Operators of storage shelves need a hot-swap tray for one 2.5 inch SAS drive. Technicians change trays from the front aisle, one-handed and without tools, while the shelf and its neighbours run. The drive itself is changed on the bench with a screwdriver. An unlatched tray must show at a glance, and a tray must not go in upside down. Trays stand side by side indoors, so each closes its share of the front against radio noise and lets cooling air through. Two status lamps on the backplane must be visible at the front.

The maker moulds plastics and presses sheet metal. Assembly is by hand in simple fixtures, without welding or curing.

Sizes are in mm, with the tray lying flat and seen from the front.

| Item | Target or limit |
|---|---|
| Yearly volume | 200,000 |
| Drive, SFF-8201 | 69.85 ± 0.25 wide, 100.45 long, 15 high; M3 side holes 14.0 and 90.6 from connector end, 3.0 above base; screws enter 3 at most |
| Slot | 80.4 wide; trays at 17.8 pitch |
| Hole to pull on, right wall | 12 long, from 8.5 below to 0.5 above mid-height; front edge 2 behind shelf face |
| Behind that edge | Drive's connector end at 189.6; free room to 200 |
| Rib, right wall | 2.2 square, 3.7 above mid-height, starting 55 behind that edge |
| Lamps | 37.8 left of slot centre, 0.7 and 3.7 above mid-height |
| Latched tray beyond shelf face | 8 at most |
| Hand push, connector resisting with 60 N | 20 N at most |
| Finger force to release | 10 N at most |
| Unplugging stroke | 6 at least |
| Hand force on a jammed tray | 30 N without damage |
| Air for a 9 W drive | 0.5 l/s at 5 Pa or less |
| Openings in the radio screen | 6 long at most |
| Empty mass | 100 g at most |
| Plastic parts over 2 g | UL 94 V-0 |

# The design

Sizes are in mm. Positions are measured from the middle of the frame's front face: x to the right, y to the back, z up.

## What the slot and the drive leave over

1. **Width.** The largest drive is 70.1 wide in an 80.4 slot, which leaves about 5.1 a side for rail, bed and play.
2. **Height.** A 15 high drive at 17.8 pitch leaves 2.8. I make the frame 17 high, so 0.8 remains between neighbours for electrical contact.
3. **Depth.** The connector end lies 189.6 behind the shelf's pulling edge, but the drive is only 100.45 long. Some 89 must be bridged.
4. **Force.** The connector asks for 60 N and the hand may give 20 N, so a straight push fails. The tray needs a lever of at least 3:1.

## Bridging the spare depth

5. **The drive goes at the back, behind an empty bay.** Putting it at the front would need a board and a second connector to carry its signals back. With the drive at the rear, its own connector meets the backplane and the tray has no circuit.
6. **A moulded frame carries a thin steel bed.** An all-steel tray of 0.8 sheet, 178 long with 17 high sides, weighs about 178 × 114 × 0.8 × 0.00785 = 127 g, over the limit before it has a handle. A moulded floor 1.2 thick, in the bed's place, would use up the room above the drive. The 0.5 steel bed leaves 0.7 there.
7. **Frame.** It is black V-0 polycarbonate. The rails are 3.9 thick beside the drive and 3.3 beside the empty bay, joined by a front wall and a cross bar. Their tips taper to find the guides. A keyway 3 wide and 2 deep in the right rail takes the shelf's rib. An upside-down tray has no keyway there: across its rails it is about 1 too wide to pass beside the rib, so it jams at the tapered tips.
8. **Drive plate.** Its flanges stand 70.2 apart, 0.1 more than the widest drive. The drive hangs on its screws 0.3 above the floor, clear of the bends. 28 slots let its circuit board breathe. Four hooks lock behind walls in the rails, so the long rails cannot spread away from the flanges.

## Pulling in, holding and pushing out

9. **One lever across the front does all three.** It turns on a rivet at x 30.1, y -14.8. A claw pulls on the shelf's hole, 11.4 from the pivot, and the thumb presses about 62 away: 60 × 11.4 / 62 = 11 N. The latch ramp and handle spring add about 4 N.
10. **A heel on the same lever unplugs the drive.** At 70° it stands 2.7 outside the frame's right pad and bears on the shelf's face. It moves the tray out 6.9, while the claw swings inside the tray's width.
11. **A torsion spring opens the handle.** It gives about 8 N mm at the open stop, where the handle's weight asks for about 3. An unlatched handle therefore stands out in any position of the tray.
12. **The latch is a separate pivoted part.** A moulded flexing arm has about 9 of length here. At 1.5 thick and 1.2 deflection its strain is 1.5 × 1.5 × 1.2 / 9² = 3.3%, too much for polycarbonate at every swap. A pivoted latch with a steel spring avoids this. Its blue tab faces a finger notch, so the release is easy to find.
13. **The hook overlaps its catch by 1.2 and passes it by 0.7.** That overtravel lets it drop in before the handle meets its stop. When released, the handle comes back onto the hook and the claw gives up 0.7 × 11.4 / 50.8 = 0.16 of its draw.
14. **Both pivots are 2.8 stainless rivets flared into countersinks.** A sprung pin would load the polycarbonate cheeks all the time.

## Closing the front to radio but not to air

15. **A sprung metal screen covers the front wall.** A conductive coating alone would leave a slit 0.8 high and about 80 long between trays. Two rows of 12 arched fingers stand 0.85 proud of the frame, and neighbouring rows press each other down about 0.45. One more finger bears on each side wall.
16. **The screen has 33 vents, 4.7 × 3.95 at most.** They open about 573 mm². Windows in the frame and a grille in the handle are of similar area.
17. **The nose of the frame passes through the screen as slim posts:** a forked pivot lug, a catch and a lamp post. One large opening would defeat the screen.

## Bringing the lamps forward

18. **Two clear light pipes run along the left rail.** Lamps at the front would need wiring. The pipes are 1.6 × 1.4, with bends of 25 radius, and clip into open grooves without glue.

## Making 200,000 a year

- **Frame:** injection moulded, gated under the cross bar. A slide for each rail cores it from outside; another forms the air windows and the lug's fork. The walls need draft, but the pivot bore stays straight.
- **Handle:** injection moulded, with a slide from the back for the room and grille, and one from the notch for its vent and the spring peg.
- **Latch:** a two-plate mould, pulled along the pivot.
- **Light pipes:** a polished mould, gated half way along to keep both ends clear.
- **Drive plate:** DC01 steel from a progressive die, painted black. The bends are cut away under the screw holes.
- **EMI shield:** 0.1 phosphor bronze from a progressive die, passivated against tarnish.
- **Springs:** stainless wire. The latch spring is coiled and the handle spring is wound on a wire former.
- **Rivets:** cold headed from 304 wire, with hollow ends.
- **Labels:** cut from polyester film and set in shallow recesses, below the handle's faces.
- **Bought parts:** none in the empty tray. Four countersunk M3 × 6 screws are bought for fitting the drive.

## Order of assembly

1. Spring the rails apart, raise the plate until its hooks enter their windows, and slide it 3 forward until its lances click.
2. Press in each light pipe and slide it back until its tooth drops in.
3. Push the shield over the nose until its lips hook behind the seat.
4. Put the handle spring into the lug's fork, with one leg in the frame.
5. Fit the latch spring and latch into the handle, and set the left rivet.
6. Hold the free leg of the handle spring wound, put the handle over the lug, set the right rivet, and release the leg onto a grille bar.
7. Apply the labels and try the tray in a gauge slot.

## Check against the brief

The model printed below still lacks the changes to frame, handle and shield that this table asks for. The tray can't be released until all three are in, along with the stronger rivet named under the weak spots.

| Target | Verdict |
|---|---|
| Drive | Bay met: 70.2 wide. An M3 × 6 screw enters 2.2 to 2.4 at nominal size. Screw depth met at the extremes: a screw 0.24 over length, with the drive 0.18 off centre against the flange, enters 2.4 + 0.24 + 0.18 = 2.82. Countersinks 0.5 deeper in the rails would let it reach 3.32. Keeping them shallow costs 0.5 of thread; to be tested on moulded frames |
| Slot and pitch | Met: 80.0 over the frame's pads, 17 high; only the sprung fingers exceed the pitch |
| Hole | Met: the claw lies from 8 below mid-height to mid-height |
| Depth | Met: the rails end 197 behind the edge; the connector end sits 0.16 short of nominal |
| Rib | Met: 3 wide keyway. The stop against an upside-down tray, with about 1 of overlap, is to be tested |
| Lamps | Position met; brightness to be tested |
| Beyond shelf face | Met: 5.5, at the heel |
| Hand push | About 15 N; friction to be tested |
| Release | About 8 N with 60 N still on the claw; friction to be tested |
| Unplugging | Met: 6.9 |
| 30 N on a jammed tray | To be tested. The claw sees 30 × 62 / 11.4 = 163 N, about 31 MPa at its root |
| Air | Front to be tested. 0.5 l/s through 573 mm² is 0.87 m/s, a head of 0.5 Pa; three layers at two heads each cost about 3 Pa. Missed if the 5 Pa also covers the way past the drive: over a 15 high drive, 17.8 - 15 - 0.3 - 0.5 = 2 is free below the next tray's bed. That is about 140 mm² and 3.6 m/s, a head of 7.6 Pa before friction. The buyer has to say what the 5 Pa covers; if the drive is included, the pitch, the drive's height or the fan pressure must change |
| Screen openings | Missed. The two for the lug's arms are 7.9 long, each corner leaves a bent gap of about 9, and the slits between fingers are 10 long, though only 1.75 wide. The lug's arms must be narrower over their whole length, since the screen is pushed on over their tips, and the handle's open stop must move to meet them. The slits must be shorter, and the side fingers, their beds and the end fingers of each row wider, until no opening is over 6 long. The slimmer lug's strength and the stiffer fingers' drag have to be worked out |
| Mass | Met: 73 g |
| V-0 | Met: frame, handle and latch; each light pipe is about 0.5 g |

**Weak spots still open**

- The lug is wide to carry the rivet, so its openings stay long until the change above, which leaves less plastic round the bore. The whole screen needs a radio test.
- Levering the handle against its open stop with 30 N puts an estimated 185 MPa in the rivet, close to the yield of soft stainless steel. The rivet must become thicker, or its wire harder, before release.
- Of the hook's 0.7 overtravel, play and bending take an estimated 0.4. About 0.3 is left for moulding scatter; whether that is enough has to be worked out from the tolerances of frame, handle and latch.
- No strap joins the shield to the plate. The drive is earthed through its connector.

design.py (build123d, millimetres) builds the pieces and their assembly, and ends with product, the parts list, where each made piece names the folder of its shop programs. Its other words: bodies: what moves as one, the first standing still; joins: how the copies of a body hold; joints: a tree, each at 0 in the pose drawn; after: joints that move first; holds_by: the pair that keeps a setting, or hand, or load; flexible: thin and springy; stops: copies that meet at the end of a range; springs: their two ends; order: each copy with the way it comes from, and how far; show: about six seconds of the product at work; stands: false if it is held, hung or bolted down; mounted: what a wall, door or bench holds; set: formed after fitting; part_of: the larger machine; yearly: how many are made in a year; spec: the ratings, loads, sizes and flows of such a product; tools: tool points with their payload.

FILE: design.py
"""Hot-swap tray for a 2.5 inch drive. y = 0 is the frame's front face, z = 0 the middle of its height."""
from math import cos, radians, sin, sqrt, tan

from build123d import *


DRAFT, CORE_DRAFT = 1, 0.6
HEIGHT = 17
TOP = HEIGHT / 2

# Drive bay: SFF-8201, side holes M3
BAY_W, DRIVE_END = 70.2, 170.6
SCREW_YS = (DRIVE_END - 90.6, DRIVE_END - 14)
SCREW_D, SCREW_HEAD, SCREW_SUNK = 3.4, 5.9, 0.7  # countersunk from outside for ISO 7046 M3 x 6

# Drive plate
PLATE_T, PLATE_R, PLATE_Z = 0.5, 0.5, -8
FLOOR_Z = PLATE_Z + PLATE_T
SCREW_Z = FLOOR_Z + 0.3 + 3  # the drive hangs on its screws, clear of the plate's bends
PLATE_Y0, PLATE_Y1, TONGUE_HALF, TONGUE_R = 70, 165.5, 34.3, 2.5
FLANGE_TOP, FLANGE_Y1, FLANGE_R = 7.3, 160.5, 1.5
RELIEFS, RELIEF_Z = ((73, 87.5), (145, PLATE_Y1 + 1)), FLOOR_Z + 0.6
SLOT_W, SLOT_L, SLOT_PITCH = 4.7, 18.2, 8.2
ROWS, ROW_Y, ROW_PITCH = (8, 8, 6, 6), 85.5, 21
SLOTS = [((k - (n - 1) / 2) * SLOT_PITCH, ROW_Y + row * ROW_PITCH) for row, n in enumerate(ROWS) for k in range(n)]
LANCE_Y, LANCE_Z, LANCE_L, LANCE_W, LANCE_RISE = 116, -3.7, 20, 2.5, 2.5  # snaps into the rail
KEEPER_YS, KEEPER_L, KEEPER_W, KEEPER_STEP, KEEPER_SLIDE = (95, 143), 6, 3.6, 2.3, 3  # hooks that tie the rails to the plate
KEEPER_REACH = KEEPER_L - KEEPER_STEP * (sqrt(2) - 1)
KEEPER_PLAY = 0.25  # between a keeper and the wall that it slides behind

# Frame
LENGTH, RAIL_OUT, RAIL_IN = 178, 39.6, BAY_W / 2 + PLATE_T
SPACER_IN, SPACER_Y = 36.2, 62  # the empty bay before the drive
TIP_L, TIP_IN, TIP_DROP = 7, 0.8, 2.2
RIGHT_PAD, LEFT_PAD = (0.5, 20, 25), (0.3, 4.5, 5.5)  # height, end, foot of the ramp
NICK_Y, NICK = 168, 1.2
SPARE_YS = (164.5, 173.5)  # plain holes near the tips
PLATE_STOP = (1.4, 1.2, 2.5)
BAR_Y0, BAR_Y1, BAR_T, COVE_R, CORNER_R = 41.6, 54.6, 2.5, 2, 4.8
BAR_Y = (BAR_Y0 + BAR_Y1) / 2
EJECTOR_XS, EJECTOR_D, EJECTOR_DEPTH = (5, 30.5), 6, 0.3
GATE_D, GATE_WELL = 3.5, 6.4
WALL_Y0, WALL_Y1 = 12.5, 15
LEDGE_Y, LEDGE_Z, LEDGE_STEP, LEDGE_STEP_XS = 17.3, 7.4, 0.3, (-30, 21)
SEAT_HALF, SEAT_L, SEAT_Z = 36.7, 10.5, 7.45
SEAT_NOTCHES, NOTCH_Y = ((-32, -10), (5, 13)), 9
SEAT_RAMP = (1, 0.75)  # length and drop; it lifts the shield's lips onto the seat
SEAM_Y, SEAM_W, SEAM_DEPTH = 2.8, 0.3, 0.1
SEAT_POCKETS, SEAT_POCKET_XS = ((1.8, 7.4, 3.8), (13.8, 15.7, 5.3)), {-1: -32, 1: 27.2}  # from y, to y, half height
LOW_POCKETS = ((17.5, 47), (49, 75), (100, 107), (128, 135.5))
HIGH_POCKETS = ((17.5, 47), (49, 79), (81, 110), (112, 141), (143, 170))
POCKET_X, POCKET_Z, POCKET_H = 37.6, 3.7, 5
KEYWAY_Y, KEYWAY_W = 30, 3  # in the right rail, for a rib of the shelf that keeps out a tray that is upside down
AIR_XS, AIR_HALF = ((-30.8, -24.3), (-18.9, -4.8), (-3.5, 10.2), (11.5, 25.8)), 6.15

# Nose of the frame, inside the handle: each part is slim enough for a small hole in the shield
PIVOT = (30.1, -14.8)
STUD_X, STUD_D, STUD_L, STUD_HOLE = 37.1, 2, 2, 2.2  # locates the shield
LUG_R, LUG_HALF, FORK_HALF = 3.75, 6.1, 2.1
CATCH_X0, CATCH_X1, CATCH_TIP, CATCH_RAMP = -23.8, -21.1, -19.5, 2.5
CATCH_Y, CATCH_FRONT, CATCH_HALF = -2.9, -8.2, 1.8
POST_X0, POST_X1, POST_Y, POST_H = -35.1, -31.4, -17.6, 4.3

# Light pipes in the left rail, for the backplane's activity and fault lamps
PIPE_W, PIPE_H, PIPE_ZS, PIPE_PLAY = 1.6, 1.4, (0.7, 3.7), 0.15
PIPE_BAY_X, BARB_Y, BARB_L, BARB_H = -36.8, 44, 3, 0.6
PIPE_NOSE_X, PIPE_REAR_X, PIPE_JOGS, PIPE_R, PIPE_END = -33.8, -37.7, (9, 23, 59, 68), 25, LENGTH - 1
TOE_YS, TOE_STEM, TOE_L, TOE_T, TOE_LEAD = (124, 173), 1.6, 1.1, 0.45, 0.15  # hook behind the rail's wall
TOE_X = -BAY_W / 2 - TOE_T  # the toes end flush with the drive bay
TOOTH_Y, TOOTH_L, TOOTH_H = 162, 2.5, 0.6  # locks the toes
TOE_WINDOW = (TOE_YS[0] - TOE_STEM - TOE_L - 0.8, TOE_YS[0] + TOE_L + 0.6, PIPE_ZS[0] - 1.2, PIPE_ZS[1] + 1.2, 0.5)  # in the flange

# EMI shield: a web, two rows of fingers and one finger at each side
SHIELD_T, SHIELD_R, FINGER_L, LIP = 0.1, 0.4, SEAT_L + 0.3, 0.35
CROWN_R, CROWN_Z, SLOPE = 6, 9.35, 25
MID = CROWN_Z  # the tray lies on its lower fingers
FLANK = (FINGER_L / 2 - SHIELD_R * (1 - sin(radians(SLOPE))) - CROWN_R * sin(radians(SLOPE))) / cos(radians(SLOPE))
WEB_Z = CROWN_Z - SHIELD_T - CROWN_R * (1 - cos(radians(SLOPE))) - FLANK * sin(radians(SLOPE)) - SHIELD_R * cos(radians(SLOPE))
FINGERS, FINGER_W, FINGER_PITCH = 12, 4.4, 6.15
SHIELD_HALF = ((FINGERS - 1) * FINGER_PITCH + FINGER_W) / 2
EAR_X, EAR_Z, SLIT_Y = 38.9, 6.9, 0.4
SIDE_W, SIDE_FLANK, SIDE_BED_X, SIDE_BED_L = 8, 1.5, 38.4, 9
FINGER_BENDS = ((SHIELD_R, 90 - SLOPE, FLANK), (CROWN_R, 2 * SLOPE, FLANK), (SHIELD_R, 90 - SLOPE, LIP))  # radius, angle, the flat that follows
SIDE_BENDS = ((SHIELD_R, 90 - SLOPE, SIDE_FLANK), (CROWN_R, 2 * SLOPE, SIDE_FLANK))
VENT_FIELDS, VENT_H, VENT_WEB, VENT_R = ((-30.9, 3.15, 2), (-19, 4.7, 9)), 3.95, 0.3, 0.3  # first x, width, columns
VENTS = [(x + k * (w + VENT_WEB), x + k * (w + VENT_WEB) + w, z - VENT_H / 2, z + VENT_H / 2)
         for x, w, columns in VENT_FIELDS for k in range(columns) for z in (-VENT_H - VENT_WEB, 0, VENT_H + VENT_WEB)]
PASS_PLAY = 0.2
PASSES = [(x0 - PASS_PLAY, x1 + PASS_PLAY, z0 - PASS_PLAY, z1 + PASS_PLAY) for x0, x1, z0, z1 in (  # for the nose
    (POST_X0, POST_X1, 0, PIPE_ZS[1] + PIPE_H / 2), (CATCH_X0, CATCH_TIP, -CATCH_HALF, CATCH_HALF),
    (PIVOT[0] - LUG_R, PIVOT[0] + LUG_R, -LUG_HALF, -FORK_HALF), (PIVOT[0] - LUG_R, PIVOT[0] + LUG_R, FORK_HALF - 0.6, LUG_HALF))]

# Torsion spring in the lug's fork, which opens the handle and holds it open
COIL_WIRE, COIL_R, COIL_PITCH, COIL_TURNS, COIL_LEG, COIL_PRELOAD = 0.6, 2.2, 0.65, 5.25, 16, 30
COIL_H = COIL_TURNS * COIL_PITCH
LEG_X, LEG_Y = PIVOT[0] + COIL_R + COIL_WIRE / 2, PIVOT[1] - COIL_R - COIL_WIRE / 2  # where its legs bear on frame and handle

# Handle
BACK_Y, FRONT_Y, NOTCH_FLOOR, OPENING = -0.7, -22.5, -8, 70
HANDLE = [(-37.7, BACK_Y), (-38.5, -3.8), (-38.5, -7.5), (-38, -19.1), (-26.4, -20.8), (-10.8, -21.9), (-10.2, NOTCH_FLOOR),
          (-1.6, NOTCH_FLOOR), (9.1, FRONT_Y), (32.8, FRONT_Y), (38.8, -19.1), (38.8, -4.5), (33.2, -2.3), (33.2, BACK_Y)]
HEEL, HEEL_HALF = [(27.7, -21.5), (31.7, -26.5), (35.1, -26.5), (32, -21.5)], 6.5
CLAW, CLAW_H = [(38, -19), (42.5, -19), (42.3, -17.6), (40.5, -16.1), (38, -15.1)], 8
CLAW_BEVEL = [(41.3, 0), (42.9, -5), (44, -5), (45, 0)]  # on the tip's upper corner
STEP_Y, STEP_Z = -18.6, -6.1
STEP = [(-25.4, STEP_Y), (-27.6, -24), (-6, -24), (-6, NOTCH_FLOOR - 0.2), (-13.4, NOTCH_FLOOR - 0.2), (-15.1, STEP_Y)]
GROOVES, GROOVE_W, GROOVE_DEPTH = ((-1.8, -11.5), (-18.1, -21.7)), 3, 0.7
PANEL, PANEL_AT, RECESS = (20, 7), (17, -14.5), 0.15
ROOM_HALF, ROOM_FLOOR, ROOM_FRONT = 6.45, NOTCH_FLOOR + 1.3, PIVOT[1] - LUG_R - 0.75
ROOM_LEFT = [(-36.6, 1), (-36.4, POST_Y - 0.03), (-31, POST_Y - 0.03), (-25.4, STEP_Y - 0.5), (-16.6, STEP_Y - 0.5), (-14.6, ROOM_FLOOR)]
ROOM_RIGHT = [(-0.8, ROOM_FLOOR), (7.4, LEG_Y), (22, LEG_Y), (24, ROOM_FRONT), (31.8, ROOM_FRONT)]
GRILLE, FLOOR_VENT_X = ((-36, -24), (-6.2, 4.3), (5.5, 15.4), (16.6, 26.6)), -13.2  # as high as the room
LAMP_D, BEZEL_X, BEZEL_Z = 1.7, -32, -1

# Latch, its spring, and the rivets with hollow ends
LATCH_AT, RELEASE = (-20.7, -11), 19
TAB_X0, TAB_X1, TAB_Y0, TAB_Y1, TAB_TOP = -22.8, -10.1, -21.9, STEP_Y + 0.11, 7.8  # the spring holds the tab against the step
HUB_R, NECK_W, LATCH_HALF = 2.7, 2.9, 6
OVERTRAVEL = 0.7  # the hook drops behind the catch before the handle meets its stop
HOOK_TIP, HOOK_Y = CATCH_TIP - 1.2, CATCH_Y + OVERTRAVEL
ARM_X0, ARM_X1, ARM_END = CATCH_TIP + 0.4, -16.9, -0.7
SPRING_D, SPRING_WIRE, SPRING_COILS = 3.2, 0.4, 11
SPRING_Y, SPRING_L, SPRING_FREE = -2.9, 9, 12
SPRING_SEAT = ARM_X1 + SPRING_L
PEG_D, PEG_L = 2.1, 1.4
RIVET_D, RIVET_WALL, FLARE_D, FLARE_L = 2.8, 0.6, 3.4, 0.5
RIVET_HOLLOW, RIVET_SEAT, RIVET_BORE = 3, RIVET_D + 0.15, RIVET_D + 0.2

# Labels
LABEL_T, LABEL_Y = 0.1, -4.5
TOP_LABEL, TOP_LABEL_X = (36.6, 5.3, 0.7), 3.3
BOTTOM_LABEL, BOTTOM_LABEL_X = (50.5, 5, 1.8), 0.8


class Span(BaseSketchObject):
    """A rectangle between two x and two y, with corners of radius r."""

    def __init__(self, x0, x1, y0, y1, r=0, mode=Mode.ADD):
        face = Face.make_rect(abs(x1 - x0), abs(y1 - y0), Plane(((x0 + x1) / 2, (y0 + y1) / 2, 0)))
        super().__init__(face.fillet_2d(r, face.vertices()) if r else face, align=None, mode=mode)


def drafted(sketch, amount, angle=DRAFT, both=False, mode=Mode.ADD):
    """Extrudes a sketch for a mould: its walls lean in by angle."""
    plane = sketch.workplanes[0]
    pull = Plane(plane.origin, z_dir=plane.z_dir * amount)
    prisms = extrude(amount=amount, mode=Mode.PRIVATE).solids()
    prisms = [p.draft([f for f in p.faces() if abs(f.normal_at().dot(plane.z_dir)) < 0.5], pull, angle) for p in prisms]
    add(prisms + [p.mirror(plane) for p in prisms if both], mode=mode)


def rail_cores(side):
    """Holes, pockets and grooves in the outside of a rail; side is -1 for the left one."""
    outside = RAIL_OUT + 2
    with BuildPart() as cores:
        with BuildSketch(Plane.YZ.offset(side * outside)), Locations([(y, SCREW_Z) for y in SCREW_YS + SPARE_YS]):
            Circle(SCREW_D / 2)
        extrude(amount=-side * (outside - RAIL_IN + 0.5))
        # Windows for the plate's lance and keepers; each keeper slides on behind a thin wall
        low, high = LANCE_Z - KEEPER_W / 2 - 0.1, LANCE_Z + KEEPER_W / 2 + 0.1
        with BuildSketch(Plane.YZ.offset(side * (RAIL_IN - 0.5))) as plan:
            Span(LANCE_Y - LANCE_L / 2, LANCE_Y + LANCE_L / 2 + 0.2, LANCE_Z - LANCE_W / 2 - 0.3, LANCE_Z + LANCE_W / 2 + 0.3)
            for y in KEEPER_YS:
                Span(y - KEEPER_STEP - 0.3, y + KEEPER_SLIDE + 0.2, low, high)
        drafted(plan, side * (outside - RAIL_IN + 0.5), -CORE_DRAFT)
        with BuildSketch(Plane.YZ.offset(side * (BAY_W / 2 + KEEPER_STEP - KEEPER_PLAY))) as plan:
            for y in KEEPER_YS:
                Span(y - KEEPER_REACH - 1, y + KEEPER_SLIDE + 0.5, low - 0.1, high + 0.1)
        drafted(plan, side * (outside - BAY_W / 2 - KEEPER_STEP + KEEPER_PLAY), -DRAFT)
        with Locations([Location((side * (RAIL_OUT - SCREW_SUNK), y, SCREW_Z), (0, side * 90, 0)) for y in SCREW_YS]):
            Cone(SCREW_D / 2, SCREW_HEAD / 2, (SCREW_HEAD - SCREW_D) / 2, align=(Align.CENTER, Align.CENTER, Align.MAX))
            Cylinder(SCREW_HEAD / 2, SCREW_SUNK + 2, align=(Align.CENTER, Align.CENTER, Align.MIN))
        with BuildSketch(Plane.YZ.offset(side * POCKET_X)) as plan:
            for z, pockets in ((-POCKET_Z, LOW_POCKETS), (POCKET_Z, HIGH_POCKETS if side > 0 else ())):
                for y0, y1 in pockets:
                    Span(y0, y1, z - POCKET_H / 2, z + POCKET_H / 2, 1)
            if side > 0:
                Span(KEYWAY_Y, LENGTH + 1, POCKET_Z - KEYWAY_W / 2, POCKET_Z + KEYWAY_W / 2)
        drafted(plan, side * (outside - POCKET_X), -DRAFT)
        with BuildSketch(Plane.YZ.offset(SEAT_POCKET_XS[side])) as plan:
            for y0, y1, half in SEAT_POCKETS:
                Span(y0, y1, -half, half, 0.5)
        drafted(plan, side * outside - SEAT_POCKET_XS[side], -CORE_DRAFT)
        with BuildSketch(Plane.YZ.offset(side * SIDE_BED_X)) as plan:
            Span(-1, SIDE_BED_L, -SIDE_W / 2 - 0.3, SIDE_W / 2 + 0.3, 0.5)
        drafted(plan, side * (outside - SIDE_BED_X), -DRAFT)
        if side < 0:  # grooves for the light pipes, and holes in their floors for toes and tooth
            half = (PIPE_H + PIPE_PLAY) / 2
            for x, y0, y1 in ((PIPE_NOSE_X, POST_Y - 1, PIPE_JOGS[3] + 2), (PIPE_REAR_X, PIPE_JOGS[3] + 2, LENGTH + 1)):
                with BuildSketch(Plane.YZ.offset(x + PIPE_W / 2)) as plan:
                    for z in PIPE_ZS:
                        Span(y0, y1, z - half, z + half)
                drafted(plan, -outside - x - PIPE_W / 2, -CORE_DRAFT)
            with BuildSketch(Plane.YZ.offset(PIPE_REAR_X + PIPE_W / 2)):
                for z in PIPE_ZS:
                    Span(TOOTH_Y - 0.15, TOOTH_Y + TOOTH_L + 0.3, z - half, z + half)
                    for y in TOE_YS:
                        Span(y - TOE_STEM - TOE_L - 0.3, y + 0.15, z - half, z + half)
            extrude(amount=1.6)
    return cores.part


def front_cores():
    """Air windows through the finger seat and the front wall, the lug's fork, and the hole for the handle spring's leg."""
    with BuildPart() as cores:
        with BuildSketch(Plane.XZ) as plan:
            for x0, x1 in AIR_XS:
                Span(x0, x1, -AIR_HALF, AIR_HALF, 0.6)
        drafted(plan, -LEDGE_Y - 1, CORE_DRAFT)
        with BuildSketch(Plane.XZ) as plan:
            Span(PIVOT[0] - LUG_R - 1, PIVOT[0] + LUG_R + 1, -FORK_HALF, FORK_HALF)
        drafted(plan, LUG_R + 1 - PIVOT[1], -CORE_DRAFT)
        with BuildSketch(Plane.XZ):
            Span(LEG_X - 1.5, LEG_X, 0, FORK_HALF)
        extrude(amount=-SEAT_POCKETS[0][0])
    return cores.part

def make_frame():
    cores = [rail_cores(-1), rail_cores(1), front_cores()]
    (right, right_end, right_foot), (left, left_end, left_foot) = RIGHT_PAD, LEFT_PAD
    px, py = PIVOT
    with BuildPart() as frame:
        # Rails and front wall, with pads that centre the tray and lead-ins at the tips
        with BuildSketch() as plan:
            Polygon((-RAIL_OUT - left, 0), (RAIL_OUT + right, 0), (RAIL_OUT + right, right_end), (RAIL_OUT, right_foot),
                    (RAIL_OUT, LENGTH - TIP_L), (RAIL_OUT - TIP_IN, LENGTH), (TIP_IN - RAIL_OUT, LENGTH), (-RAIL_OUT, LENGTH - TIP_L),
                    (-RAIL_OUT, left_foot), (-RAIL_OUT - left, left_end), align=None)
        drafted(plan, TOP, CORE_DRAFT, both=True)
        with BuildSketch(Plane.YZ):
            Polygon((LENGTH - TIP_L, TOP), (LENGTH, TOP - TIP_DROP), (LENGTH, TOP), align=None)
            mirror(about=Plane.XZ)
        extrude(amount=RAIL_OUT + 1, both=True, mode=Mode.SUBTRACT)
        with BuildSketch(Plane.XY.offset(-TOP)) as plan:
            Span(-SPACER_IN, SPACER_IN, BAR_Y0 - 2 * CORNER_R, SPACER_Y)
        drafted(plan, HEIGHT + 1, -CORE_DRAFT, mode=Mode.SUBTRACT)
        with Locations((0, NICK_Y, TOP)):
            Box(2 * (RAIL_IN + NICK), NICK, 2 * NICK, mode=Mode.SUBTRACT)
        # Cross bar, and the openings before and behind it
        with BuildSketch(Plane.XZ.offset(-BAR_Y)):
            Span(-SPACER_IN - 1, SPACER_IN + 1, -TOP, BAR_T + COVE_R - TOP)
            Span(-SPACER_IN - 0.2, SPACER_IN + 0.2, BAR_T - TOP, TOP, COVE_R, mode=Mode.SUBTRACT)
        extrude(amount=BAR_Y1 - BAR_Y + CORNER_R + 1, both=True)
        with BuildSketch(Plane.XY.offset(-TOP)) as plan:
            Polygon((0, BAR_Y1), (SPACER_IN, BAR_Y1), (SPACER_IN, SPACER_Y), (RAIL_IN, PLATE_Y0 - 1),
                    (RAIL_IN, LENGTH + 1), (0, LENGTH + 1), align=None)
            mirror(about=Plane.YZ)
            fillet(vertices().group_by(Axis.Y)[0], CORNER_R)
            Span(-SPACER_IN, SPACER_IN, LEDGE_Y - LEDGE_STEP, BAR_Y0, CORNER_R)
            Span(*LEDGE_STEP_XS, 0, LEDGE_Y, mode=Mode.SUBTRACT)
        drafted(plan, HEIGHT + 1, -CORE_DRAFT, mode=Mode.SUBTRACT)
        # Sunk ledge, stops for the plate, ejector marks and the well round the sprue
        with BuildSketch(Plane.XY.offset(LEDGE_Z), Plane.XY.offset(-LEDGE_Z - 2)):
            Span(-SPACER_IN - 0.3, SPACER_IN + 0.3, WALL_Y1, LEDGE_Y + CORNER_R, 1)
        extrude(amount=2, mode=Mode.SUBTRACT)
        with Locations([(side * RAIL_IN, PLATE_Y0 - 0.05, -TOP) for side in (-1, 1)]):
            Box(*PLATE_STOP, align=(Align.CENTER, Align.MAX, Align.MIN))
        with Locations([(x, BAR_Y, BAR_T - TOP) for x in EJECTOR_XS]):
            Cylinder(EJECTOR_D / 2, 2 * EJECTOR_DEPTH, mode=Mode.SUBTRACT)
        with BuildSketch(Plane.XY.offset(-TOP)), Locations((0, BAR_Y)):
            Circle(GATE_WELL / 2)
            Circle(GATE_D / 2, mode=Mode.SUBTRACT)
        extrude(amount=0.4, mode=Mode.SUBTRACT)
        # Seat of the shield, and the slot that its lips hook into
        with BuildSketch(Plane.XY.offset(SEAT_Z), Plane.XY.offset(-SEAT_Z - 2)):
            Span(-SEAT_HALF, SEAT_HALF, -2, WALL_Y0 + 0.2, 1)
        extrude(amount=2, mode=Mode.SUBTRACT)
        with BuildSketch(Plane.YZ):
            Polygon((0, SEAT_Z - SEAT_RAMP[1]), (SEAT_RAMP[0], SEAT_Z), (0, SEAT_Z), align=None)
            mirror(about=Plane.XZ)
        extrude(amount=SEAT_HALF, both=True, mode=Mode.SUBTRACT)
        for z in (TOP, SEAT_Z):  # the seam across rails and seat
            with Locations((0, SEAM_Y, z), (0, SEAM_Y, -z)):
                Box(2 * (RAIL_OUT + 1 if z == TOP else SEAT_HALF), SEAM_W, 2 * SEAM_DEPTH, mode=Mode.SUBTRACT)
        with BuildSketch() as plan:
            Span(0.2 - SEAT_HALF, SEAT_HALF - 0.2, SEAT_L, WALL_Y0)
            for x0, x1 in SEAT_NOTCHES:
                Span(x0, x1, NOTCH_Y, WALL_Y0)
        drafted(plan, TOP, -CORE_DRAFT, both=True, mode=Mode.SUBTRACT)
        # Nose: pivot lug, catch with its long ramp, lamp post and stud
        with BuildSketch() as plan:
            Span(px - LUG_R, px + LUG_R, py, 1)
            with Locations(PIVOT):
                Circle(LUG_R)
        drafted(plan, LUG_HALF, CORE_DRAFT, both=True)
        with Locations(PIVOT):
            Cylinder(RIVET_BORE / 2, HEIGHT, mode=Mode.SUBTRACT)
        with BuildSketch() as plan:
            Polygon((CATCH_X0, 1), (CATCH_X0, CATCH_FRONT), (CATCH_TIP - CATCH_RAMP, CATCH_FRONT),
                    (CATCH_TIP, CATCH_Y), (CATCH_X1, CATCH_Y), (CATCH_X1, 1), align=None)
            fillet([v for v in plan.vertices() if v.X < CATCH_TIP - 1], 0.3)
        drafted(plan, CATCH_HALF, CORE_DRAFT, both=True)
        with BuildSketch() as plan:
            Span(POST_X0, POST_X1, POST_Y, 1)
        drafted(plan, POST_H, CORE_DRAFT)
        with Locations((STUD_X, 0, 0)):
            Cylinder(STUD_D / 2, 2 * STUD_L, rotation=(90, 0, 0))
        # The seat is cored behind the catch, under a finger
        for side in (-1, 1):
            with BuildSketch(Plane.XY.offset(side)) as plan:
                Span(AIR_XS[0][1] + 1.5, AIR_XS[1][0] - 1.5, SEAM_Y + 0.5, NOTCH_Y - 1.5, 0.6)
            drafted(plan, side * TOP, -DRAFT, mode=Mode.SUBTRACT)
        add(cores, mode=Mode.SUBTRACT)
    return frame.part


def handle_step():
    """The cut-back of the upper cheek, where a fingertip reaches behind the tab."""
    with BuildPart() as step:
        with BuildSketch(Plane.XY.offset(STEP_Z)) as plan:
            Polygon(*STEP, align=None)
        drafted(plan, HEIGHT, -DRAFT)
    return step.part


def handle_core():
    """The room inside the handle, open to the back, with its grille and lamp windows."""
    px, py = PIVOT
    swing = radians(OPENING)
    # Shut, the handle bears on the lamp post; open, on the lug's flank
    stop = [(px + x, py + (x * cos(swing) - LUG_R) / sin(swing)) for x in (LUG_R + 0.6, LUG_R + 4.6)]
    rib = [(SPRING_SEAT + x, y) for x, y in ((-0.05, ROOM_FLOOR), (0.05, 1), (1.3, 1), (1.5, ROOM_FLOOR))]
    with BuildPart() as core:
        with BuildSketch():
            Polygon(*ROOM_LEFT, *rib, *ROOM_RIGHT, *stop, (RAIL_OUT + 0.5, stop[1][1]), (RAIL_OUT + 1, 1), align=None)
        extrude(amount=TOP, both=True)
        with BuildSketch(Plane.XZ.offset(0.5 - FRONT_Y)) as plan:
            for x0, x1 in GRILLE:
                Span(x0, x1, -TOP, TOP)
            Span(-RAIL_OUT, BEZEL_X, BEZEL_Z, TOP, mode=Mode.SUBTRACT)
        drafted(plan, FRONT_Y - ROOM_FLOOR - 1, -CORE_DRAFT)
        with BuildSketch(Plane.YZ):
            narrow = ROOM_HALF + FRONT_Y * tan(radians(CORE_DRAFT))
            Polygon((1, ROOM_HALF), (FRONT_Y - 0.3, narrow), (FRONT_Y - 0.3, -narrow), (1, -ROOM_HALF), align=None)
        extrude(amount=RAIL_OUT + 2, both=True, mode=Mode.INTERSECT)
        with BuildSketch(Plane.XZ.offset(-POST_Y)), Locations([(PIPE_NOSE_X, z) for z in PIPE_ZS]):
            Circle(LAMP_D / 2)
        extrude(amount=3)
    return core.part


def floor_vent():
    """The vent in the notch's floor, through which the spring's peg is moulded."""
    with BuildPart() as vent:
        with BuildSketch(Plane.XZ.offset(-ROOM_FLOOR)) as plan:
            Span(FLOOR_VENT_X, SPRING_SEAT + 0.1, STEP_Z + 0.1, -STEP_Z - 0.1)
        drafted(plan, ROOM_FLOOR - NOTCH_FLOOR + 1, -DRAFT)
        with BuildSketch(Plane.XZ.offset(-SPRING_Y)) as plan:
            Span(SPRING_SEAT - PEG_L - 1, SPRING_SEAT, -PEG_D, PEG_D)
        drafted(plan, SPRING_Y - ROOM_FLOOR + 0.5, -DRAFT)
    return vent.part


def claw_bevel():
    with BuildPart() as bevel:
        with BuildSketch(Plane.XZ.offset(-CLAW[0][1] + 1)):
            Polygon(*CLAW_BEVEL, align=None)
        extrude(amount=-6)
    return bevel.part


def make_handle():
    hollows = [handle_step(), handle_core(), floor_vent(), claw_bevel()]
    with BuildPart() as handle:
        with BuildSketch() as plan:
            Polygon(*HANDLE, align=None)
            fillet(plan.vertices(), 0.5)
        drafted(plan, TOP)
        # The heel pushes the tray out of the shelf; the claw draws it in and holds it
        with BuildSketch() as plan:
            Polygon(*HEEL, align=None)
        drafted(plan, HEEL_HALF)
        mirror(about=Plane.XY)
        with BuildSketch() as plan:
            Polygon(*CLAW, align=None)
        drafted(plan, -CLAW_H)
        for hollow in hollows:
            add(hollow, mode=Mode.SUBTRACT)
        with BuildSketch(Plane.YZ.offset(SPRING_SEAT + 1)), Locations((SPRING_Y, 0)):
            Circle(PEG_D / 2)
        extrude(amount=-PEG_L - 1)
        # Grooves, label recesses and countersunk rivet holes in both cheeks
        with BuildSketch(Plane.XY.offset(TOP), Plane.XY.offset(-TOP)):
            for y0, y1 in GROOVES:
                Span(PIVOT[0] - GROOVE_W / 2, PIVOT[0] + GROOVE_W / 2, y0, y1)
        extrude(amount=GROOVE_DEPTH, both=True, mode=Mode.SUBTRACT)
        for z, x, (length, width, _) in ((TOP, TOP_LABEL_X, TOP_LABEL), (-TOP, BOTTOM_LABEL_X, BOTTOM_LABEL)):
            with BuildSketch(Plane.XY.offset(z)):
                Span(x - length / 2 - 1.5, x + length / 2 + 1, LABEL_Y - width / 2 - 0.2, 0)
                with Locations(PANEL_AT):
                    Rectangle(*PANEL)
            extrude(amount=RECESS, both=True, mode=Mode.SUBTRACT)
        with Locations(PIVOT, LATCH_AT):
            Cylinder(RIVET_SEAT / 2, HEIGHT, mode=Mode.SUBTRACT)
        with Locations([Location((*at, side * TOP), (90 - side * 90, 0, 0)) for at in (PIVOT, LATCH_AT) for side in (-1, 1)]):
            Cone(RIVET_D / 2, FLARE_D / 2, FLARE_L, align=(Align.CENTER, Align.CENTER, Align.MAX), mode=Mode.SUBTRACT)
    return handle.part


def make_latch():
    lx, ly = LATCH_AT
    with BuildPart() as latch:
        # Hub, hook with its ramp, and the neck that carries the tab
        with BuildSketch() as plan:
            Polygon((ARM_X0, ly), (lx + NECK_W, ly), (ARM_X1, CATCH_FRONT), (ARM_X1, ARM_END), (HOOK_TIP + 0.8, ARM_END),
                    (HOOK_TIP, HOOK_Y + 0.4), (HOOK_TIP, HOOK_Y), (ARM_X0, HOOK_Y), align=None)
            Span(lx, lx + NECK_W, TAB_Y0 + 1, ly)
            with Locations(LATCH_AT):
                Circle(HUB_R)
        drafted(plan, LATCH_HALF, both=True)
        with BuildSketch() as tab:
            Polygon((TAB_X0, TAB_Y0), (TAB_X1, TAB_Y0), (TAB_X1, TAB_Y1), (TAB_X0 + 3.7, TAB_Y1), (TAB_X0, TAB_Y1 - 1.7), align=None)
            fillet(tab.vertices(), 0.7)
        drafted(tab, TAB_TOP, both=True)
        split(bisect_by=Plane.XY.offset(-LATCH_HALF))
        with BuildSketch(Plane.YZ.offset(ARM_X1 - 1)), Locations((SPRING_Y, 0)):
            Circle(PEG_D / 2)
        extrude(amount=PEG_L + 1)
        with Locations(LATCH_AT):
            Cylinder(RIVET_BORE / 2, HEIGHT, mode=Mode.SUBTRACT)
    return latch.part


def make_plate():
    half = BAY_W / 2 + PLATE_T
    with BuildPart() as plate:
        with BuildSketch(Plane.XZ.offset(-PLATE_Y0)):
            Span(-half, half, PLATE_Z, HEIGHT, PLATE_R + PLATE_T)
            Span(-BAY_W / 2, BAY_W / 2, FLOOR_Z, 2 * HEIGHT, PLATE_R, mode=Mode.SUBTRACT)
        extrude(amount=PLATE_Y0 - FLANGE_Y1)
        with BuildSketch(Plane.YZ):
            Span(PLATE_Y0, FLANGE_Y1, -HEIGHT, FLANGE_TOP, FLANGE_R)
        extrude(amount=half, both=True, mode=Mode.INTERSECT)
        with BuildSketch(Plane.XY.offset(PLATE_Z)):
            Span(-TONGUE_HALF, TONGUE_HALF, RELIEFS[1][0] - 5, PLATE_Y1, TONGUE_R)
        extrude(amount=PLATE_T)
        # The bends are cut away under the screw holes
        with BuildSketch(Plane.XY.offset(PLATE_Z)):
            for y0, y1 in RELIEFS:
                Span(TONGUE_HALF, half + 1, y0, y1)
            mirror(about=Plane.YZ)
        extrude(amount=RELIEF_Z - PLATE_Z, mode=Mode.SUBTRACT)
        with BuildSketch(Plane.XY.offset(PLATE_Z)), Locations(SLOTS):
            SlotOverall(SLOT_L, SLOT_W, rotation=90)
        extrude(amount=PLATE_T, mode=Mode.SUBTRACT)
        with BuildSketch(Plane.YZ), Locations([(y, SCREW_Z) for y in SCREW_YS]):
            Circle(SCREW_D / 2)
        extrude(amount=half, both=True, mode=Mode.SUBTRACT)
        with BuildSketch(Plane.YZ):
            Span(*TOE_WINDOW)
        extrude(amount=-half, mode=Mode.SUBTRACT)
        # The keepers step outward and point forward; a lance keeps the plate from sliding back out of them
        x = half - PLATE_T / 2
        with Locations([(side * x, y, LANCE_Z) for side in (-1, 1) for y in KEEPER_YS]):
            Box(PLATE_T, KEEPER_L, KEEPER_W, align=(Align.CENTER, Align.MAX, Align.CENTER), mode=Mode.SUBTRACT)
        with BuildSketch(Plane.XY.offset(LANCE_Z)):
            for y in KEEPER_YS:
                middle = [(x, y + 1), (x, y), (x + KEEPER_STEP, y - KEEPER_STEP), (x + KEEPER_STEP, y - KEEPER_REACH)]
                mitres = [dy * PLATE_T / 2 * tan(radians(22.5)) for dy in (0, 1, 1, 0)]
                Polygon(*[(u + way * PLATE_T / 2, v + way * dy) for way in (-1, 1) for (u, v), dy in list(zip(middle, mitres))[::-way]], align=None)
            mirror(about=Plane.YZ)
        extrude(amount=KEEPER_W / 2, both=True)
        for rise, mode in ((0, Mode.SUBTRACT), (LANCE_RISE, Mode.ADD)):
            with Locations([Location((side * x, LANCE_Y - LANCE_L / 2, LANCE_Z), (0, 0, -side * rise)) for side in (-1, 1)]):
                Box(PLATE_T, LANCE_L, LANCE_W, align=(Align.CENTER, Align.MIN, Align.CENTER), mode=mode)
    return plate.part


def make_shield():
    with BuildPart() as shield:
        for plane, web, bends, half in ((Plane.YZ, WEB_Z, FINGER_BENDS, SHIELD_HALF), (Plane.YX, EAR_X, SIDE_BENDS, SIDE_W / 2)):
            with BuildSketch(plane):
                with BuildLine():
                    edge = Line((0, 0), (0, web))
                    for radius, angle, flat in bends:
                        arc = JernArc(edge @ 1, edge % 1, radius, -angle)
                        edge = Line(arc @ 1, arc @ 1 + (arc % 1) * flat)
                    offset(amount=SHIELD_T, side=Side.LEFT)
                make_face()
                mirror(about=Plane.XZ)
            extrude(amount=half, both=True)
        with Locations((0, FINGER_L / 2, 0)), GridLocations(FINGER_PITCH, 0, FINGERS - 1, 1):
            Box(FINGER_PITCH - FINGER_W, FINGER_L - 2 * SLIT_Y, 2 * HEIGHT, mode=Mode.SUBTRACT)
        with BuildSketch(Plane.XZ):
            Rectangle(2 * EAR_X, 2 * EAR_Z)
        extrude(amount=SHIELD_T)
        with BuildSketch(Plane.XZ):
            for hole in VENTS + PASSES:
                Span(*hole, VENT_R)
            with Locations((STUD_X, 0)):
                Circle(STUD_HOLE / 2)
        extrude(amount=SHIELD_T, mode=Mode.SUBTRACT)
    return shield.part


def make_light_pipe():
    xs = (PIPE_NOSE_X, PIPE_NOSE_X, PIPE_BAY_X, PIPE_BAY_X, PIPE_REAR_X, PIPE_REAR_X)
    with BuildPart() as pipe:
        with BuildLine() as path:
            FilletPolyline(*zip(xs, (POST_Y + 0.1, *PIPE_JOGS, PIPE_END)), radius=PIPE_R)
        with BuildSketch(Plane.XZ.offset(-POST_Y - 0.1)), Locations((PIPE_NOSE_X, 0)):
            Rectangle(PIPE_W, PIPE_H)
        sweep(path=path.line)
        # A barb snaps through the rail's slot and catches on its inner face
        with BuildSketch(Plane.XZ.offset(-BARB_Y)):
            catch, top = -SPACER_IN - 0.05, PIPE_H / 2
            Polygon((catch, -top), (catch + 1.3, -top), (catch + 1.3, top - 0.1), (catch + 0.3, top + BARB_H), (catch, top + BARB_H), align=None)
        extrude(amount=BARB_L / 2, both=True)
        # The toes pass through the groove's floor and slide back behind it, until the tooth drops into its hole
        with BuildSketch():
            floor = PIPE_REAR_X + PIPE_W / 2
            Polygon((PIPE_REAR_X, TOOTH_Y), (floor + TOOTH_H, TOOTH_Y), (floor + TOOTH_H, TOOTH_Y + 0.8), (floor, TOOTH_Y + TOOTH_L), align=None)
            for y in TOE_YS:
                Span(PIPE_REAR_X, TOE_X, y - TOE_STEM, y)
                toe = Span(TOE_X, TOE_X + TOE_T, y - TOE_STEM, y + TOE_L)
                chamfer(toe.vertices().group_by(Axis.Y)[-1].sort_by(Axis.X)[0], TOE_LEAD)
        extrude(amount=PIPE_H / 2, both=True)
    return pipe.part

def make_spring():
    with BuildPart() as spring:
        with BuildSketch():
            Circle(SPRING_D / 2)
            Circle(SPRING_D / 2 - SPRING_WIRE, mode=Mode.SUBTRACT)
        extrude(amount=SPRING_L)
    return spring.part


def make_handle_spring():
    with BuildPart() as spring:
        with BuildLine() as path:
            coil = Helix(COIL_PITCH, COIL_H, COIL_R, center=(0, 0, -COIL_H / 2))
            leg = Line(coil @ 0 - (0, COIL_LEG, 0), coil @ 0)
            Line(coil @ 1, coil @ 1 - (COIL_LEG, 0, 0))
        with BuildSketch(Plane(leg @ 0, z_dir=leg % 0)):
            Circle(COIL_WIRE / 2)
        sweep(path=path.line)
    return spring.part


def rivet_end(flare):
    """Radius and height along one end of a rivet, from the axis outward."""
    outer, inner = RIVET_D / 2, RIVET_D / 2 - RIVET_WALL
    return [(0, TOP - RIVET_HOLLOW), (inner, TOP - RIVET_HOLLOW + 0.3), (inner, TOP - FLARE_L), (inner + flare, TOP),
            (outer + flare, TOP), (outer, TOP - FLARE_L)]


def make_rivet():
    with BuildPart() as rivet:
        with BuildSketch(Plane.XZ):
            Polygon((RIVET_D / 2, 0), *rivet_end((FLARE_D - RIVET_D) / 2)[::-1], (0, 0), align=None)
            mirror(about=Plane.XZ)
        revolve(axis=Axis.Z)
    return rivet.part


def make_label(size):
    with BuildPart() as label:
        with BuildSketch():
            RectangleRounded(*size)
        extrude(amount=LABEL_T)
    return label.part


if __name__ == "__main__":
    place, pipe, rivet = Location((0, 0, MID)), make_light_pipe(), make_rivet()
    assembly = Compound(children=[
        place * make_frame(),  # Frame-1
        place * make_plate(),  # Drive plate-1
        place * make_shield(),  # EMI shield-1
        *[Location((0, 0, MID + z)) * pipe for z in PIPE_ZS],  # Light pipe
        place * make_handle(),  # Handle-1
        Location((*PIVOT, MID), (0, 0, -90)) * make_handle_spring(),  # Handle spring-1
        place * make_latch(),  # Latch-1
        Location((ARM_X1, SPRING_Y, MID), (0, 90, 0)) * make_spring(),  # Latch spring-1
        *[Location((*at, MID)) * rivet for at in (PIVOT, LATCH_AT)],  # Rivet
        Location((TOP_LABEL_X, LABEL_Y, MID + TOP - RECESS)) * make_label(TOP_LABEL),  # Top label-1
        Location((BOTTOM_LABEL_X, LABEL_Y, MID - TOP + RECESS - LABEL_T)) * make_label(BOTTOM_LABEL),  # Bottom label-1
    ])

product = {
    "name": "2.5 inch hot-swap drive tray",
    "yearly": 200000,
    "pieces": {
        "Frame": {"folder": "frame", "material": "PC V0", "finish": "black plastic"},
        "Drive plate": {"folder": "drive_plate", "material": "steel DC01", "finish": "black paint"},
        "EMI shield": {"folder": "emi_shield", "material": "phosphor bronze", "finish": "phosphor bronze", "flexible": True},
        "Light pipe": {"folder": "light_pipe", "material": "PC", "finish": "clear"},
        "Handle": {"folder": "handle", "material": "PC V0", "finish": "black plastic"},
        "Handle spring": {"folder": "handle_spring", "material": "stainless spring steel 301", "finish": "stainless steel"},
        "Latch": {"folder": "latch", "material": "PC V0", "finish": "#0a8fd8 plastic"},
        "Latch spring": {"folder": "latch_spring", "material": "stainless spring steel 301", "finish": "stainless steel"},
        "Rivet": {"folder": "rivet", "material": "stainless steel 304", "finish": "stainless steel", "set": True},
        "Top label": {"folder": "top_label", "material": "PET", "finish": "white plastic"},
        "Bottom label": {"folder": "bottom_label", "material": "PET", "finish": "white plastic"},
    },
    "bodies": {
        "frame": ["Frame-1"],
        "handle": ["Handle-1", "Rivet-1", "Rivet-2", "Handle spring-1", "Latch spring-1", "Top label-1", "Bottom label-1"],
        "latch": ["Latch-1"],
    },
    "joins": [
        ["Drive plate-1", "Frame-1", "snap"], ["EMI shield-1", "Frame-1", "snap"],
        ["Light pipe-1", "Frame-1", "snap"], ["Light pipe-2", "Frame-1", "snap"],
        ["Rivet-1", "Handle-1", "stake"], ["Rivet-2", "Handle-1", "stake"],
        ["Top label-1", "Handle-1", "glue"], ["Bottom label-1", "Handle-1", "glue"],
    ],
    "joints": [
        {"name": "handle", "type": "hinge", "on": "frame", "moves": "handle", "at": [*PIVOT, MID], "axis": [0, 0, 1],
         "range": [0, OPENING], "after": {"latch": RELEASE}, "holds_by": ["Latch-1", "Frame-1"]},
        {"name": "latch", "type": "hinge", "on": "handle", "moves": "latch", "at": [*LATCH_AT, MID], "axis": [0, 0, -1], "range": [0, RELEASE]},
    ],
    "stops": [
        {"joint": "handle", "at": 0, "between": ["Handle-1", "Frame-1"]},
        {"joint": "handle", "at": OPENING, "between": ["Handle-1", "Frame-1"]},
        {"joint": "latch", "at": 0, "between": ["Latch-1", "Handle-1"]},
        {"joint": "latch", "at": RELEASE, "between": ["Latch-1", "Handle-1"]},
    ],
    "springs": [
        {"copy": "Latch spring-1", "from": ["latch", [ARM_X1, SPRING_Y, MID]], "to": ["handle", [SPRING_SEAT, SPRING_Y, MID]]},
        {"copy": "Handle spring-1", "from": ["handle", [PIVOT[0] - COIL_LEG, PIVOT[1] - COIL_R, MID - COIL_H / 2]],
         "to": ["frame", [PIVOT[0] + COIL_R, PIVOT[1] + COIL_LEG, MID + COIL_H / 2]]},
    ],
    "order": [
        {"put": ["Frame-1"]},
        {"put": ["Drive plate-1"], "path": [[0, KEEPER_SLIDE, 0], [0, 0, -20]]},  # the rails are sprung apart until the keepers enter their windows
        {"put": ["Light pipe-1"], "path": [[0, -TOE_L - 0.1, 0], [-10, 0, 0]]},
        {"put": ["Light pipe-2"], "path": [[0, -TOE_L - 0.1, 0], [-10, 0, 0]]},
        {"put": ["EMI shield-1"], "from": [0, -1, 0], "travel": 32},
        {"put": ["Handle spring-1"], "from": [0, -1, 0], "travel": 22},
        {"group": "handle", "steps": [
            {"put": ["Handle-1"]},
            {"put": ["Latch spring-1"], "path": [[-1.5, 0, 0], [0, 6, 0]]},
            {"put": ["Latch-1"], "path": [[-1.5, 0, 0], [SPRING_L - SPRING_FREE, -1.2, 0], [0, -25, 0]]},  # it passes the free spring's end, then squeezes it
            {"put": ["Rivet-2"], "from": [0, 0, 1], "travel": 18},
        ]},
        {"put": ["@handle"], "path": [[1.25, 0, 0], [0, -22, 0]]},  # the spring's free leg is held wound, and let go onto a bar of the grille
        {"put": ["Rivet-1"], "from": [0, 0, 1], "travel": 18},
        {"put": ["Top label-1"], "from": [0, 0, 1], "travel": 5},
        {"put": ["Bottom label-1"], "from": [0, 0, -1], "travel": 5},
    ],
    "show": [
        {"move": {"latch": RELEASE}, "seconds": 0.8},
        {"move": {"handle": OPENING}, "seconds": 1.8},
        {"move": {"latch": 0}, "seconds": 0.5},
        {"move": {"handle": 8}, "seconds": 1.6},
        {"move": {"handle": 3, "latch": RELEASE}, "seconds": 0.5},
        {"move": {"handle": 0}, "seconds": 0.4},
        {"move": {"latch": 0}, "seconds": 0.3},
    ],
    "stands": False, "mounted": ["Frame-1"], "part_of": "storage shelf",  # it slides in the shelf's guides, held by the claw
    "spec": {
        "size": [205, 83, 18.7],
        "grams": 73,
        "loads": [{"joint": "handle", "newtons": 30}, {"joint": "latch", "newtons": 10},
                  {"on": "Handle-1", "newtons": 60, "way": [0, 1, 0], "at": [CLAW[1][0] - 1, CLAW[1][1], MID - CLAW_H / 2]}],  # the shelf on the claw
        "mates": [["Drive plate-1", "drive 2.5 bay"]],
        "swap": {"pull": [0, -1, 0], "grip": "Handle-1", "release": "latch", "tools": False},
        "air": {"in": [0, -1, 0], "watts": 9, "rise": 15},
    },
}
